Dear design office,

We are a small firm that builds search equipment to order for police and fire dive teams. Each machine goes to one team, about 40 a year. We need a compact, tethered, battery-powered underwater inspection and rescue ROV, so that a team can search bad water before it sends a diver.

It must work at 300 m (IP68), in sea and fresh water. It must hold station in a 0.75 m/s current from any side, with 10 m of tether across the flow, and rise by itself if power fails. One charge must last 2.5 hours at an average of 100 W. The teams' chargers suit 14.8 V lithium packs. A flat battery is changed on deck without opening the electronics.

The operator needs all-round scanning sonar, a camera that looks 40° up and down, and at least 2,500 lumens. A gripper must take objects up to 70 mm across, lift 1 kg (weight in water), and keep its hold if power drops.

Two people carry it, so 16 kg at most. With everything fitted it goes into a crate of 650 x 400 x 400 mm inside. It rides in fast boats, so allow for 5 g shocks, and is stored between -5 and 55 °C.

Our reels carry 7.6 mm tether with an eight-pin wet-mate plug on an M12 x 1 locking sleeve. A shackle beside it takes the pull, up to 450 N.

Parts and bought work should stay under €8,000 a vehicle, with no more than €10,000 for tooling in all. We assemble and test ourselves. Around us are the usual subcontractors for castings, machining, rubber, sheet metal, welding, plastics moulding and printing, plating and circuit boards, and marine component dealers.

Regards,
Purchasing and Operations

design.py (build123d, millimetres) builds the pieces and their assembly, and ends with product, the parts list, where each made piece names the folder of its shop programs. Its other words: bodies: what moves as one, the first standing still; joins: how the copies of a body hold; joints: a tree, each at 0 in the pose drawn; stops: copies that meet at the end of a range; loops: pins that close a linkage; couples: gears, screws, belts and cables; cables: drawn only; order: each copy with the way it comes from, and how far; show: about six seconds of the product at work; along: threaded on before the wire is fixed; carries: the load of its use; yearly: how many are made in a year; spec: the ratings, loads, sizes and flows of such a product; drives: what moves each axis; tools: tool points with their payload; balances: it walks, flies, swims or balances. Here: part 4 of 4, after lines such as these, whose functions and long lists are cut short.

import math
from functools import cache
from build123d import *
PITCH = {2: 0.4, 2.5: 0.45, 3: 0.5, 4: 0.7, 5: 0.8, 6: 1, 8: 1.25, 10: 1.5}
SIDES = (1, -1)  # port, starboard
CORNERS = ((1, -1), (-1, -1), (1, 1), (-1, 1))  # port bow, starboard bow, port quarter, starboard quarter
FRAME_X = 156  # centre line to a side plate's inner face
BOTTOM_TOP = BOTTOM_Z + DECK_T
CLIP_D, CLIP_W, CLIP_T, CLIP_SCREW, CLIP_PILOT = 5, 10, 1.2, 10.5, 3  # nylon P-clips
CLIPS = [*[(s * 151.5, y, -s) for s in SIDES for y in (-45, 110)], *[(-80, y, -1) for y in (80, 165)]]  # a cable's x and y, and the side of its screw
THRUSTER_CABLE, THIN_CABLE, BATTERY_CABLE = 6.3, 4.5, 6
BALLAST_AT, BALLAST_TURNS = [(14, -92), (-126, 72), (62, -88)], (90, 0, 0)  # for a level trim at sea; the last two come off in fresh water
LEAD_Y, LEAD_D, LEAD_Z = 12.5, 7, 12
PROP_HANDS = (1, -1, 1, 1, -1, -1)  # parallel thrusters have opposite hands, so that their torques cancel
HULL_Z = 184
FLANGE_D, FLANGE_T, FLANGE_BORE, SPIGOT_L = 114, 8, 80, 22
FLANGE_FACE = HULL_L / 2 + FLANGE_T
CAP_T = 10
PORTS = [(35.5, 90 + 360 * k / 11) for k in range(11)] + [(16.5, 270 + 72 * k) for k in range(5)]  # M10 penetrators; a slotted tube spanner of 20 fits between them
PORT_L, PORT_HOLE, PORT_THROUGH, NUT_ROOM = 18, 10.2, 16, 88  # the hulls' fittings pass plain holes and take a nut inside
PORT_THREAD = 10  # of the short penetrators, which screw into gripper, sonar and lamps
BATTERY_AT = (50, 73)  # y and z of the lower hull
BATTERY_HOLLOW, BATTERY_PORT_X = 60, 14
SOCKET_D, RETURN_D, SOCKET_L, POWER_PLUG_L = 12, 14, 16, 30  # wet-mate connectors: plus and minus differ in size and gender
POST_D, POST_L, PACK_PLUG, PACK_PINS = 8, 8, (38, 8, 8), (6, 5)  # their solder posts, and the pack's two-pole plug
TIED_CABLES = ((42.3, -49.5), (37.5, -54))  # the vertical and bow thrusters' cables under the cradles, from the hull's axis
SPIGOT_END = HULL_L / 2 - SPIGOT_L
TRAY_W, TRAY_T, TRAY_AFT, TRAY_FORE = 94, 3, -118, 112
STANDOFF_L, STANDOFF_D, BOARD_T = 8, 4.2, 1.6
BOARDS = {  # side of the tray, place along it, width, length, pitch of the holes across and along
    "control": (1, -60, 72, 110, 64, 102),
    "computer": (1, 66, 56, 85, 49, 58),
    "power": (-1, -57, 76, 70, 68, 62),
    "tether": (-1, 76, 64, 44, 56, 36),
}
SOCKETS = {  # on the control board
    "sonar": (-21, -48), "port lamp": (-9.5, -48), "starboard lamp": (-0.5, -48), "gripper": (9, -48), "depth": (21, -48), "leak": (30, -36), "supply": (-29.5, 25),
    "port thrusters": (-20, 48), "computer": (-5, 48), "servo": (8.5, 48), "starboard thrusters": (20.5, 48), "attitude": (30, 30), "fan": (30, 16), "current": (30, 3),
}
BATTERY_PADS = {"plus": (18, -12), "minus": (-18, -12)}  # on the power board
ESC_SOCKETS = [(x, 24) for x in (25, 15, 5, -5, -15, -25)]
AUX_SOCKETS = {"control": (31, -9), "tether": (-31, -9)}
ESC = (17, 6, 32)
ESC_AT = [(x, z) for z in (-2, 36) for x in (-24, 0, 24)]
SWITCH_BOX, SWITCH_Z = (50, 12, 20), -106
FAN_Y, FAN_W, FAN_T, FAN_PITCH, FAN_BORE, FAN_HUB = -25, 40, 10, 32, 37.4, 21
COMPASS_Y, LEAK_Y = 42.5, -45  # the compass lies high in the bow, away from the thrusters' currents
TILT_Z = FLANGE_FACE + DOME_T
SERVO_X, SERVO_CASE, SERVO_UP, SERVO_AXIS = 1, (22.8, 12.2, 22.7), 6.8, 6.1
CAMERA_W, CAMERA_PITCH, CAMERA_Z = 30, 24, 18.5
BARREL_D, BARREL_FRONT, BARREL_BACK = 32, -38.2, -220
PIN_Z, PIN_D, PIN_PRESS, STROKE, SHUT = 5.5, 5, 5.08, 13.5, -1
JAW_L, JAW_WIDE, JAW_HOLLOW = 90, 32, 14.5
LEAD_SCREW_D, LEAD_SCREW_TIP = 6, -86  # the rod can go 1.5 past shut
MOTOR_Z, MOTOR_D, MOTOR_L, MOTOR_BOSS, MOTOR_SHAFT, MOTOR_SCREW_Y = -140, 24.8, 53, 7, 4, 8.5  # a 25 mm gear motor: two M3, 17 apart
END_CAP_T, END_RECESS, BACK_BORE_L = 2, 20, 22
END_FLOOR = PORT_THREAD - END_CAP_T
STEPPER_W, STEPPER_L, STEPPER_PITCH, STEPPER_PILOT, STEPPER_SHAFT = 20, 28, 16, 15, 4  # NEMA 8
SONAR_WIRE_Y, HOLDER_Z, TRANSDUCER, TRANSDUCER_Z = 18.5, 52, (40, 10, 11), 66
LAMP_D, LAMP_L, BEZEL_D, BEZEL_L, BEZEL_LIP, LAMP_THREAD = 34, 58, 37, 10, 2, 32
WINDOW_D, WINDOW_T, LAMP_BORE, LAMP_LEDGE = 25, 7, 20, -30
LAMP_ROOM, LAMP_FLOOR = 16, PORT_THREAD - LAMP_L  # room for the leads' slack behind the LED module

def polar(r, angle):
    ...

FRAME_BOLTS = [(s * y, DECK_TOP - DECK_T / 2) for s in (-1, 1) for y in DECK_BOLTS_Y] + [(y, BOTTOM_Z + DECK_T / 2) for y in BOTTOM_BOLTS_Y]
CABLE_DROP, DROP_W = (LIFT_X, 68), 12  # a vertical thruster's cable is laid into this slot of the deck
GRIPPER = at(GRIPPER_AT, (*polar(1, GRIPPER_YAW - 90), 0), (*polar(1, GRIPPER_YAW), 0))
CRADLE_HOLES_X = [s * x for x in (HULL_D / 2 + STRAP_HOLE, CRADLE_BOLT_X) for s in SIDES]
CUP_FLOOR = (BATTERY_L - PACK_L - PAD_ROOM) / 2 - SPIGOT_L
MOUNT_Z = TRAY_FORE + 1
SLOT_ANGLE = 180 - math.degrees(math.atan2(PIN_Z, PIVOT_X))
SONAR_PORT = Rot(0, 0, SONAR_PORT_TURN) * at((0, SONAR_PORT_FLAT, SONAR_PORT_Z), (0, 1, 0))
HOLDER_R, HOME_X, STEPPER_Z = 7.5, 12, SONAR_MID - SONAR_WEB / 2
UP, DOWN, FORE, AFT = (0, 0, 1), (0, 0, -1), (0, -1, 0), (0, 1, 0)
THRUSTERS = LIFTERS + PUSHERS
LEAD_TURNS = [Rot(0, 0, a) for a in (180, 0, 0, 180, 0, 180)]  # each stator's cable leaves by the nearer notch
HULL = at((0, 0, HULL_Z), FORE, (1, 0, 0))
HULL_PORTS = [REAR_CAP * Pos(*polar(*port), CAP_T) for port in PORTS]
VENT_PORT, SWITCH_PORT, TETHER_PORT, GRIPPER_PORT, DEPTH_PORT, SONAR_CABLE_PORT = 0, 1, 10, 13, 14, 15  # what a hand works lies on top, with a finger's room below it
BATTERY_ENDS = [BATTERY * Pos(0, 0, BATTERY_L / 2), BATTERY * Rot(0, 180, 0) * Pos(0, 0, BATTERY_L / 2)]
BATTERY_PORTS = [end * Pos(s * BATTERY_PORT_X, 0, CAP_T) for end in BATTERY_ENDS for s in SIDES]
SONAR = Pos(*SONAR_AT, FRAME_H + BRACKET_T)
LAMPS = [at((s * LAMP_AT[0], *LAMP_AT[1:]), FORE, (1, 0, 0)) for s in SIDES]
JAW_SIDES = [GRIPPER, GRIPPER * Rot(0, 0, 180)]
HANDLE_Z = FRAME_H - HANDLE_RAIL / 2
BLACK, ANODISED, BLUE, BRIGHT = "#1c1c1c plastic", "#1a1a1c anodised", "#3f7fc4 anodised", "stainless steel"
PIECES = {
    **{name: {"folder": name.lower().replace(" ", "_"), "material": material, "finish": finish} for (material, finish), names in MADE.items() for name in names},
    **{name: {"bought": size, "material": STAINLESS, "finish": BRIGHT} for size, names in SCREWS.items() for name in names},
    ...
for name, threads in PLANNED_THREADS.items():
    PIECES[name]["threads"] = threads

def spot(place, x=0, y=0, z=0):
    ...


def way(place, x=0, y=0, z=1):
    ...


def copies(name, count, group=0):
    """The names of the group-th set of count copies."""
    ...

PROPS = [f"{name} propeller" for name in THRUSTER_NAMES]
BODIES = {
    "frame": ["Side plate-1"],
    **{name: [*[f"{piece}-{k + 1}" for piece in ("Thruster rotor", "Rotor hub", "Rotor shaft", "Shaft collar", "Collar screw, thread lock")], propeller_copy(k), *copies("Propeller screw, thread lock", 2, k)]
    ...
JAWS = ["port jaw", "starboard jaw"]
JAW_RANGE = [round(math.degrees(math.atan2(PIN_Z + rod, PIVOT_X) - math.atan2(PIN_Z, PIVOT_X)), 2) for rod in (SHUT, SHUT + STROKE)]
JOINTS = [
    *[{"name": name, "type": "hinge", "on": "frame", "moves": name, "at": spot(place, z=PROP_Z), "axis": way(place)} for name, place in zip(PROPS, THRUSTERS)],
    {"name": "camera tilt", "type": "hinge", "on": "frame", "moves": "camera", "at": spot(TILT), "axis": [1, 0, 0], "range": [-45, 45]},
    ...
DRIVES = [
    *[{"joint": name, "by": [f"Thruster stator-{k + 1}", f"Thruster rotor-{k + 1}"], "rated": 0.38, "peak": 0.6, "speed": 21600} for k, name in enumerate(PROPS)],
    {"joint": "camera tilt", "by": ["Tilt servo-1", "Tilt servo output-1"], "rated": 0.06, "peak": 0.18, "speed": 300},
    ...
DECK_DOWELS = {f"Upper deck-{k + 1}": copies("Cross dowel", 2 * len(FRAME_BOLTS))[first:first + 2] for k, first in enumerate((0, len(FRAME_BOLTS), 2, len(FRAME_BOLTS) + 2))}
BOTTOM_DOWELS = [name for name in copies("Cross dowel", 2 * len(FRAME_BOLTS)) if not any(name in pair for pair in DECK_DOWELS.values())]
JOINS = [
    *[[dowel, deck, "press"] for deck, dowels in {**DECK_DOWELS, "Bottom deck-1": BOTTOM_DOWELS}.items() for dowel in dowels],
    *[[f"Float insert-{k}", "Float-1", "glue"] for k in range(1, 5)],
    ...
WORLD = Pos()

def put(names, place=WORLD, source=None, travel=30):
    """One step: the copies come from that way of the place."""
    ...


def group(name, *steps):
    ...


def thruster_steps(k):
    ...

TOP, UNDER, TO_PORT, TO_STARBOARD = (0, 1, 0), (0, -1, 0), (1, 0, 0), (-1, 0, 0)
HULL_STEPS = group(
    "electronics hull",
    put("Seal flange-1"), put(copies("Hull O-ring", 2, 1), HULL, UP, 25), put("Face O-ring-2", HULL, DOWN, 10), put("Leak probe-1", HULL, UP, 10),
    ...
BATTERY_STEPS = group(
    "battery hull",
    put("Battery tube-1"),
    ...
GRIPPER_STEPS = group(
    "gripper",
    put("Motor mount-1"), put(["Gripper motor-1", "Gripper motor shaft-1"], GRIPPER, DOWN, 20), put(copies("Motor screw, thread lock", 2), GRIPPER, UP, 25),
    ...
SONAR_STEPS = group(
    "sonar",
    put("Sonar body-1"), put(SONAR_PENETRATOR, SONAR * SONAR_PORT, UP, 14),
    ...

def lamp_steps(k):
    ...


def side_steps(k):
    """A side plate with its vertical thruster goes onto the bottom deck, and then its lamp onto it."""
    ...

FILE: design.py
def beam_steps(end, *more):
    """A cradle with its two decks and their thrusters, at the bow (0) or the stern (1)."""
    decks = [step for k in (2 * end, 2 * end + 1) for step in (
        group(f"deck {k + 1}", put(f"Upper deck-{k + 1}"), put(DECK_DOWELS[f"Upper deck-{k + 1}"], WORLD, UP, 15), thruster_steps(k + 2), put(f"@thruster {k + 3}", WORLD, DOWN, 10),
              put(copies("Level thruster screw, nylon patch", 4, k), WORLD, UP, 20)),
        put(f"@deck {k + 1}", WORLD, (CORNERS[k][0], 0, 0), 60))]
    return [group(f"beam {end + 1}", put(f"Hull cradle-{end + 1}"), *decks, put(CRADLE_SCREWS[end][2:], WORLD, UP), *more), put(f"@beam {end + 1}", WORLD, UP, 190),
            *[put(screws[2 * end:2 * end + 2], WORLD, (s, 0, 0), 45) for screws, s in zip(FRAME_SCREWS, SIDES)]]


FRAME_SCREWS = [copies("Frame screw, thread lock", len(FRAME_BOLTS), k) for k in range(2)]
CRADLE_SCREWS = [copies("Cradle screw, thread lock", len(CRADLE_HOLES_X), k) for k in range(2)]

ORDER = [
    put("Bottom deck-1"), put(BOTTOM_DOWELS, WORLD, UP, 15), put(copies("Ballast", len(BALLAST_AT)), WORLD, UP, 10), put(copies("Ballast screw, nylon patch", len(BALLAST_AT)), WORLD, DOWN, 25),
    put([*copies("Battery saddle", 2), *copies("Gripper saddle", 2)], WORLD, UP, 10), put(copies("Saddle screw, nylon patch", 8), WORLD, DOWN),
    GRIPPER_STEPS, put("@gripper", WORLD, UP, 40), put(copies("Gripper strap", 2), WORLD, UP), put(copies("Strap screw, nylon patch", 4, 1), WORLD, UP, 20),
    lamp_steps(0), lamp_steps(1), SONAR_STEPS, put(copies("Cable clip", len(CLIPS)), WORLD, UP, 10), put(copies("Clip screw", len(CLIPS)), WORLD, UP, 16),
    BATTERY_STEPS, put("@battery hull", WORLD, AFT, 290), put(copies("Battery strap", 2), WORLD, UP, 60), put(copies("Strap screw, nylon patch", 4), WORLD, UP, 20),
    *side_steps(0), *side_steps(1), *beam_steps(0),
    *beam_steps(1, group("yoke", put("Tether yoke-1"), put("Tether eye-1", WORLD, DOWN), put("Eye washer-1", WORLD, UP, 20), put("Eye nut-1", WORLD, UP, 20)),
                put("@yoke", WORLD, AFT, 60), put(copies("Yoke screw, thread lock", 4), WORLD, UP, 25)),
    HULL_STEPS, put("@electronics hull", WORLD, UP, 130), put(copies("Hull strap", 2), WORLD, UP, 70), put(CRADLE_SCREWS[0][:2] + CRADLE_SCREWS[1][:2], WORLD, UP),
    {"put": [*copies("Hull cable tie", 2), "Handle cable tie-1"], "in_place": "tied"},
    group("float", put("Float-1"), put(copies("Float insert", 4), WORLD, DOWN, 15)), put("@float", WORLD, UP, 80), put(copies("Float screw, thread lock", 4), WORLD, DOWN, 25),
    put("@sonar", WORLD, UP), put(copies("Bracket washer", 2), WORLD, TO_PORT, 5), put(copies("Bracket screw, thread lock", 2), WORLD, TO_PORT, 18),
    put(["Battery plug-1", "Battery return plug-1", "Tether cap-1"], WORLD, AFT, 20),
]


# ---- Cables
# Rails:
#   14.8 V, 100 A fuse in the battery -> pack plug, wet-mate plugs and 10 mm2 leads -> power switch (worked by the main switch) -> power board
#   14.8 V, 25 A each at most: power board -> 30 A fuse, XT60 and 2.5 mm2 leads -> six 30 A speed controllers -> 3 x 1.5 mm2 -> thruster stators (sensorless, no brake)
#   14.8 V: power board -> 10 A fuse -> control board, and 1 A fuse -> tether interface
#   5 V, 3 A: the control board's converter -> computer, camera, tilt servo, fan, current, attitude and depth sensors, microcontroller
# Loads and inputs:
#   battery current: the power switch's sensor -> three-core lead -> the microcontroller's converter; it scales all six throttles to hold the sum at 60 A, and counts the charge
#   gripper motor, limited to 3.6 A and to 12 V: DRV8251A bridge -> gripper cable; the microcontroller reads the bridge's current and stops it within 20 ms of a stall
#   lamps, 1 A each: 2 A fuse and low-side switch on the control board -> lamp cables
#   sonar, 0.4 A: 1.1 A fuse on the control board -> sonar cable -> transceiver -> stepper, home sensor and transducer
#   fan, 0.2 A: it drives the hull's air aft over the speed controllers, and back along the wall
#   speed controllers and tilt servo: pulses from the control board; leak probe, depth and attitude sensors: its inputs
#   tether (with the surface unit; its thimble is shackled to the eye): socket -> Ethernet pair -> tether interface -> computer -> serial line to the control board
# Plugs on the control board are alike only where their pin-out is:
#   supply XT30, gripper VH 2, sonar XA 4, lamps XH 2, current XH 3, thrusters XH 4, computer XH 5, fan PH 2, servo PH 3, depth and attitude PH 4, leak ZH 2
# Stop: the main switch cuts every drive; the surface handset disarms them, and so does one second without commands.
# The cores of a sheathed cable or a twisted set are drawn as one

BEND = 3.3  # bend radius, in diameters
BOARD_TOP = STANDOFF_L - TRAY_T / 2 + BOARD_T
CLIPPED_Z = BOTTOM_TOP + CLIP_T + CLIP_D / 2
JACKET, RED, WHITE, BLUE_WIRE = "black rubber", "red plastic", "white plastic", "blue plastic"


def cable(d, finish, place, *corners, end="frame"):
    """A cable along straight runs in that place's coordinates, bent round each corner; its last point lies on the body end."""
    points = [(place * Pos(*c)).position for c in corners]
    runs = [(b - a).normalized() for a, b in zip(points, points[1:])]
    through = [(points[0], runs[0])]
    for corner, into, out in zip(points[1:], runs, runs[1:]):
        half = math.radians(into.get_angle(out)) / 2
        lead = BEND * d * math.tan(half)
        crown = corner + (out - into).normalized() * BEND * d * (1 / math.cos(half) - 1)
        through += [(corner - into * lead, into), (crown, (into + out).normalized()), (corner + out * lead, out)]
    through.append((points[-1], runs[-1]))
    bodies = ["frame"] * (len(through) - 1) + [end]
    return {"d": d, "finish": finish, "through": [[body, [round(v, 2) for v in p], [round(v, 3) for v in t]] for body, (p, t) in zip(bodies, through)]}


def pair(d, place, apart, *corners, end="frame"):
    """A red and a black wire, apart either way from that run."""
    return [cable(d, finish, place * Pos(*[s * v for v in apart]), *corners, end=end) for s, finish in zip(SIDES, (RED, BLACK))]


def slack(d, place, x, radius, start, end, turns, cut=0):
    """A red and a black lead at x either side of the place's z, coiled from start to end so that their housing can be opened; cut: degrees left off each end."""
    count, sweep = 8 * turns, 360 * turns - 2 * cut
    rise = (end - start) / (radius * math.radians(sweep))

    def point(side, k):
        c, s = polar(1, cut + sweep * k / count)
        return ["frame", spot(side, x - radius + radius * c, radius * s, start + (end - start) * k / count), way(side, *Vector(-s, c, rise).normalized())]

    return [{"d": d, "finish": finish, "through": [point(place * Rot(0, 0, turn), k) for k in range(count + 1)]} for turn, finish in ((0, RED), (180, BLACK))]


def wet_end(port, y):
    """The last two corners of a cable that comes to a penetrator of the rear cap from y."""
    x, tip, z = spot(HULL_PORTS[port], z=PORT_L)
    return (x, y, z), (x, tip, z)


def dry_end(port, z):
    """The first two corners, in the hull's coordinates, of the leads that leave that penetrator toward z."""
    x, y = polar(*PORTS[port])
    return (-x, y, PORT_THROUGH - CAP_T - FLANGE_FACE), (-x, y, z)


def pad(name, place, height):
    """Two corners, in the hull's coordinates: a place on a board, and height over the tray."""
    side, z = BOARDS[name][:2]
    x, z = -side * place[0], z + place[1]
    return (x, side * BOARD_TOP, z), (x, side * height, z)


def plugged(name, height):
    return pad("control", SOCKETS[name], height)[::-1]


def stator_end(k, reach):
    lead = THRUSTERS[k] * LEAD_TURNS[k]
    return spot(lead, 0, LEAD_Y + LEAD_D / 2, LEAD_Z), spot(lead, 0, reach, LEAD_Z)


def side_cables(k):
    """What runs on one side, port (0) or starboard (1)."""
    s = SIDES[k]
    stern, vertical, bow, lamp = ((2, 3, 4, 11), (9, 8, 7, 12))[k]
    drop, esc_face = (s * CABLE_DROP[0], -CABLE_DROP[1]), -TRAY_T / 2 - ESC[1]
    escs = [ESC_AT[j] for j in ((2, 5, 1), (0, 3, 4))[k]]
    feeds = [ESC_SOCKETS[j] for j in ((0, 1, 2), (5, 4, 3))[k]]
    lanes = [[(-142, (s * 32, -7, -125), (s * 37, -14, -100), (s * 40, -24, -70), (s * 37, -29, -20))], [(-143, (s * 32, -17, -120), (s * 33, -31, -88), (s * 30, -36, -20))],
             [(-143, (s * 24, -26, -120), (s * 25, -38, -94), (s * 17, -43, -30))]]
    (x0, z0), (x1, z1), clip_x = *[(s * x, HULL_Z + y) for x, y in TIED_CABLES], CLIPS[2 * k][0]
    return [
        cable(THRUSTER_CABLE, JACKET, WORLD, *stator_end(k, CABLE_DROP[1]), (*drop, z0), (x0, -58, z0), (x0, 210, z0), *wet_end(vertical, 210)),
        cable(THRUSTER_CABLE, JACKET, WORLD, *stator_end(k + 2, 57), (x1, -85, z1), (x1, 100, z1), (s * 33, 206, 116), *wet_end(bow, 206)),
        cable(THRUSTER_CABLE, JACKET, WORLD, *stator_end(k + 4, 45), (s * 102, 218, 150), (s * 86, 213, 230), (s * 40, 221, 230), *wet_end(stern, 209)),
        cable(THIN_CABLE, JACKET, WORLD, spot(LAMPS[k], z=-LAMP_L - PORT_L), spot(LAMPS[k], z=-LAMP_L - PORT_L - 14), (clip_x, -60, CLIPPED_Z), (clip_x, 150, CLIPPED_Z), (s * 66, 222, 45), (s * 46, 222, 148), *wet_end(lamp, 222)),
        cable(BATTERY_CABLE, (RED, JACKET)[k], WORLD, spot(BATTERY_PORTS[3 - k], z=POWER_PLUG_L), (s * BATTERY_PORT_X, 214, BATTERY_AT[1]), *wet_end(5 + k, 214)),
        *slack(1.2, LAMPS[k], 2.5, 4.5, LAMP_FLOOR, LAMP_LEDGE, 2),
        *pair(1.5, HULL, (1.25, 0, 0), *dry_end(lamp, -141), (s * 5 + 3, 24, -124), *plugged(("port lamp", "starboard lamp")[k], 24)),
        *[cable(4, BLUE_WIRE, HULL, *dry_end(port, z0), *lane, (x + s * 4, lane[-1][1], z + 12), (x + s * 4, esc_face, z + 12)) for port, [(z0, *lane)], (x, z) in zip((stern, vertical, bow), lanes, escs)],
        *[cable(4, RED, HULL, *pad("power", feed, deep), (x - s * 3, -deep, z - 3), (x - s * 3, esc_face, z - 3)) for feed, (x, z), deep in zip(feeds, escs, (30, 35, 30 + 7 * k))],
        *[cable(1.2, WHITE, HULL, (x + s * 6, esc_face, z + math.copysign(15, 21 - z)), (x + s * 6, -12 - 1.5 * j, z + math.copysign(15, 21 - z)), (s * 42, -12 - 1.5 * j, 19 + 3 * j), (s * 42, 20 + 2 * j, 19 + 3 * j),
                *pad("control", (SOCKETS[("port thrusters", "starboard thrusters")[k]][0] + 2.5 * (j - 1.5), SOCKETS["port thrusters"][1]), 20 + 2 * j)[::-1]) for j, (x, z) in enumerate(escs)],
    ]


SWITCH_FACE = -TRAY_T / 2 - SWITCH_BOX[1]
SONAR_CABLE_X = FRAME_X - THIN_CABLE / 2 - 0.1
SONAR_WIRE_Z = STEPPER_Z - STEPPER_L
SERVO_LEAD = [(-11, SERVO_CASE[1] / 2, TILT_Z - 12), (-11, 27, TILT_Z - 12), *plugged("servo", 27)]
CABLES = [
    *side_cables(0), *side_cables(1),
    cable(THIN_CABLE, JACKET, WORLD, spot(SONAR * SONAR_PORT, z=PORT_L), spot(SONAR * SONAR_PORT, z=PORT_L + 25), (134, -10, 259), (148, 30, 250), (SONAR_CABLE_X, 110, HANDLE_Z),
          (SONAR_CABLE_X, 172, HANDLE_Z), (SONAR_CABLE_X, 226, 190), *wet_end(SONAR_CABLE_PORT, 226)),
    cable(THIN_CABLE, JACKET, WORLD, spot(GRIPPER, z=BARREL_BACK - END_CAP_T - PORT_L), spot(GRIPPER, z=BARREL_BACK - END_CAP_T - PORT_L - 15), (CLIPS[-1][0], 70, CLIPPED_Z),
          (CLIPS[-1][0], 228, CLIPPED_Z), (-92, 228, 196), (-12, 228, 238), *wet_end(GRIPPER_PORT, 228)),
    *slack(BATTERY_CABLE, BATTERY_ENDS[1] * Rot(0, 0, 180), BATTERY_PORT_X, 20, CAP_T - PORT_THROUGH - POST_L / 2, PACK_PLUG[2] / 2 - SPIGOT_L - CUP_FLOOR, 1, 11),
    cable(BATTERY_CABLE, RED, HULL, *dry_end(5, SWITCH_Z - 4), (dry_end(5, 0)[0][0], SWITCH_FACE, SWITCH_Z - 4)),
    cable(BATTERY_CABLE, RED, HULL, (BATTERY_PADS["plus"][0], SWITCH_FACE, SWITCH_Z - 6), (BATTERY_PADS["plus"][0], -33.5, SWITCH_Z - 6), *pad("power", BATTERY_PADS["plus"], 33.5)[::-1]),
    cable(BATTERY_CABLE, JACKET, HULL, *dry_end(6, -120), *pad("power", BATTERY_PADS["minus"], 32.4)[::-1]),
    *pair(1.5, HULL, (1.5, 0, 0), *dry_end(SWITCH_PORT, -142), (21, -7, -128), (21, -7, SWITCH_Z - SWITCH_BOX[2] / 2)),
    cable(2, WHITE, HULL, (-SWITCH_BOX[0] / 2, -7, SWITCH_Z), (-45, -7, SWITCH_Z), (-45, -7, 12), (-45, 17, 12), (-41, 24, -30), *plugged("current", 24)),
    cable(3, RED, HULL, *pad("power", AUX_SOCKETS["control"], 22), (43, -16, -35), (43, -16, 12), (43, 21, 12), *plugged("supply", 21)),
    cable(2.5, RED, HULL, *pad("power", AUX_SOCKETS["tether"], 20), (-42, -18, -35), (-42, -18, 56), (-18, -36, 68), (-18, -BOARD_TOP - 10, 68)),
    cable(3, WHITE, HULL, *dry_end(TETHER_PORT, -135), (0, 36, -100), (0, 36, -10), (43, 16, 32), (43, -14, 32), (10, -30, 58), (-8, -30, 84), (-8, -BOARD_TOP - 3, 84)),
    cable(2.5, BLUE_WIRE, HULL, (11, 15, 23.5), (11, 15, 8), (38.5, 15, 8), (38.5, -9, 8), (38.5, -9, 52), (38.5, -16, 67), (38.5, -16, 80), (24.5, -16, 80)),
    cable(2.5, RED, HULL, (-24.5, BOARD_TOP + 8.5, 55), (-24.5, 30, 55), *plugged("computer", 30)),
    cable(3, WHITE, HULL, *dry_end(SONAR_CABLE_PORT, -140), (17, 22, -125), *plugged("sonar", 22)),
    *pair(1.8, HULL, (2, 0, 0), *dry_end(GRIPPER_PORT, -140), (-9, 24, -124), *plugged("gripper", 24)),
    cable(2, WHITE, HULL, *dry_end(DEPTH_PORT, -143), (9, 30, -134), (-14, 30, -120), *plugged("depth", 24)),
    cable(1.2, WHITE, HULL, (0, LEAK_Y, 3 - SPIGOT_END), (0, LEAK_Y, -116), (-34, -33, -116), (-42, -14, -104), (-42, -14, 16), (-42, 20, 16), *plugged("leak", 20)),
    cable(2, WHITE, HULL, (-6, COMPASS_Y, MOUNT_Z - 4), (-6, COMPASS_Y, 90), (-30, 34, 50), *plugged("attitude", 24)),
    *pair(1.2, HULL, (0.4, 0.5, 0.7), (-FAN_W / 2, FAN_Y, MOUNT_Z - 8), (-39, FAN_Y, MOUNT_Z - 8), (-46, -10, 70), (-46, -10, 33), (-40, 27, 33), *plugged("fan", 29)),
    *pair(1.2, HULL, (1.3, 0, 0), *SERVO_LEAD), cable(1.2, WHITE, HULL, *SERVO_LEAD),
    cable(1, WHITE, HULL, (4, BOARD_TOP + 5, 102), (4, 20, 102), (4, 20, 122), (20, 20, 138), (6, 27, 155), (6, 23, TILT_Z + CAMERA_Z + 0.8), (6, CAMERA_W / 2, TILT_Z + CAMERA_Z + 0.8), end="camera"),
    *slack(1.5, GRIPPER, 2.5, 5.25, BARREL_BACK + END_FLOOR, MOTOR_Z - MOTOR_L, 2),
    cable(1.2, RED, SONAR, spot(SONAR_PORT, z=-PORT_THREAD), spot(SONAR_PORT, z=-PORT_THREAD - 5.5), *[(*polar(19.5, a), z) for a, z in ((125, 26), (170, 28), (215, 30), (260, 30), (305, 28))],
          (18, 0, 26), (18, 0, SONAR_WIRE_Z)),
    *[wire for x in (-2, 2) for wire in pair(1, SONAR, (1, 0, 0), (x, -16, SONAR_WIRE_Z), (x, -16, 24), (x, -STEPPER_W / 2, 24))],
    *pair(0.8, SONAR, (0.45, 0, 0), (-1, 12, SONAR_WIRE_Z), (-1, 12, 32), (-1, SONAR_WIRE_Y, 42), (-1, SONAR_WIRE_Y, 52.5), (-HOME_X - 1, 14, 50.5), (-HOME_X, 2, 50.5)),
    *pair(0.8, SONAR, (0.45, 0, 0), (1, 12, SONAR_WIRE_Z), (1, 12, 32), (1, SONAR_WIRE_Y, 42), (1, SONAR_WIRE_Y, 58), (16, 12, 59), (18, -10, 60), (2, -19, 63), (0, -14, 72), (0, -TRANSDUCER[1] / 2, 72), end="sonar head"),
]

product = {
    "name": "Underwater search and rescue ROV with six thrusters, sonar and gripper",
    "yearly": 40,
    "pieces": PIECES,
    "bodies": BODIES,
    "joins": JOINS,
    "joints": JOINTS,
    "drives": DRIVES,
    "couples": [{"follows": "lead screw", "drive": "gripper", "ratio": -360 / PITCH[LEAD_SCREW_D], "between": ["Lead screw-1", "Drive nut-1"]}],
    "loops": [{"type": "slot", "between": [name, "rod"], "at": spot(GRIPPER, z=PIN_Z), "axis": UP, "along": way(side, *polar(1, SLOT_ANGLE)[:1], 0, polar(1, SLOT_ANGLE)[1])}
              for name, side in zip(JAWS, JAW_SIDES)],
    "stops": [{"joint": "gripper", "at": SHUT, "between": ["Jaw-1", "Jaw-2"]}, {"joint": "gripper", "at": SHUT + STROKE, "between": ["Drive nut-1", "Seal cover-1"]}],
    "tools": [{"on": "Jaw-1", "at": spot(GRIPPER, JAW_HOLLOW, 0, 50), "payload_kg": 1}],
    "balances": True,
    "carries": [{"on": ["Tether eye-1"], "newtons": 450, "way": AFT}],
    "cables": CABLES,
    "order": ORDER,
    "show": [
        {"move": {**{name: 720 * hand for name, hand in zip(PROPS[:2], PROP_HANDS)}, "sonar scan": 180, "fan": 1440}, "light": True, "seconds": 1.5},
        {"move": {**{name: 1440 * hand for name, hand in zip(PROPS, PROP_HANDS)}, "sonar scan": -180, "camera tilt": -35, "gripper": SHUT + STROKE}, "seconds": 2},
        {"move": {**{name: 1800 * hand for name, hand in zip(PROPS, PROP_HANDS)}, "sonar scan": 0, "camera tilt": 40}, "seconds": 1},
        {"move": {"gripper": SHUT}, "seconds": 1.6},
        {"move": {**{name: 720 * hand for name, hand in zip(PROPS, PROP_HANDS)}, "camera tilt": 0}, "seconds": 1.5},
    ],
    "spec": {"grams": 14000, "depth_m": 300, "volts": 14.8, "watts": 100, "run_hours": 2.5, "ip": 68,
             "work": [{"drive": "gripper", "by": "motor", "out": "port jaw", "travel": round(JAW_RANGE[1] - JAW_RANGE[0], 1), "newtons": 6200, "rated": 750}]},
}
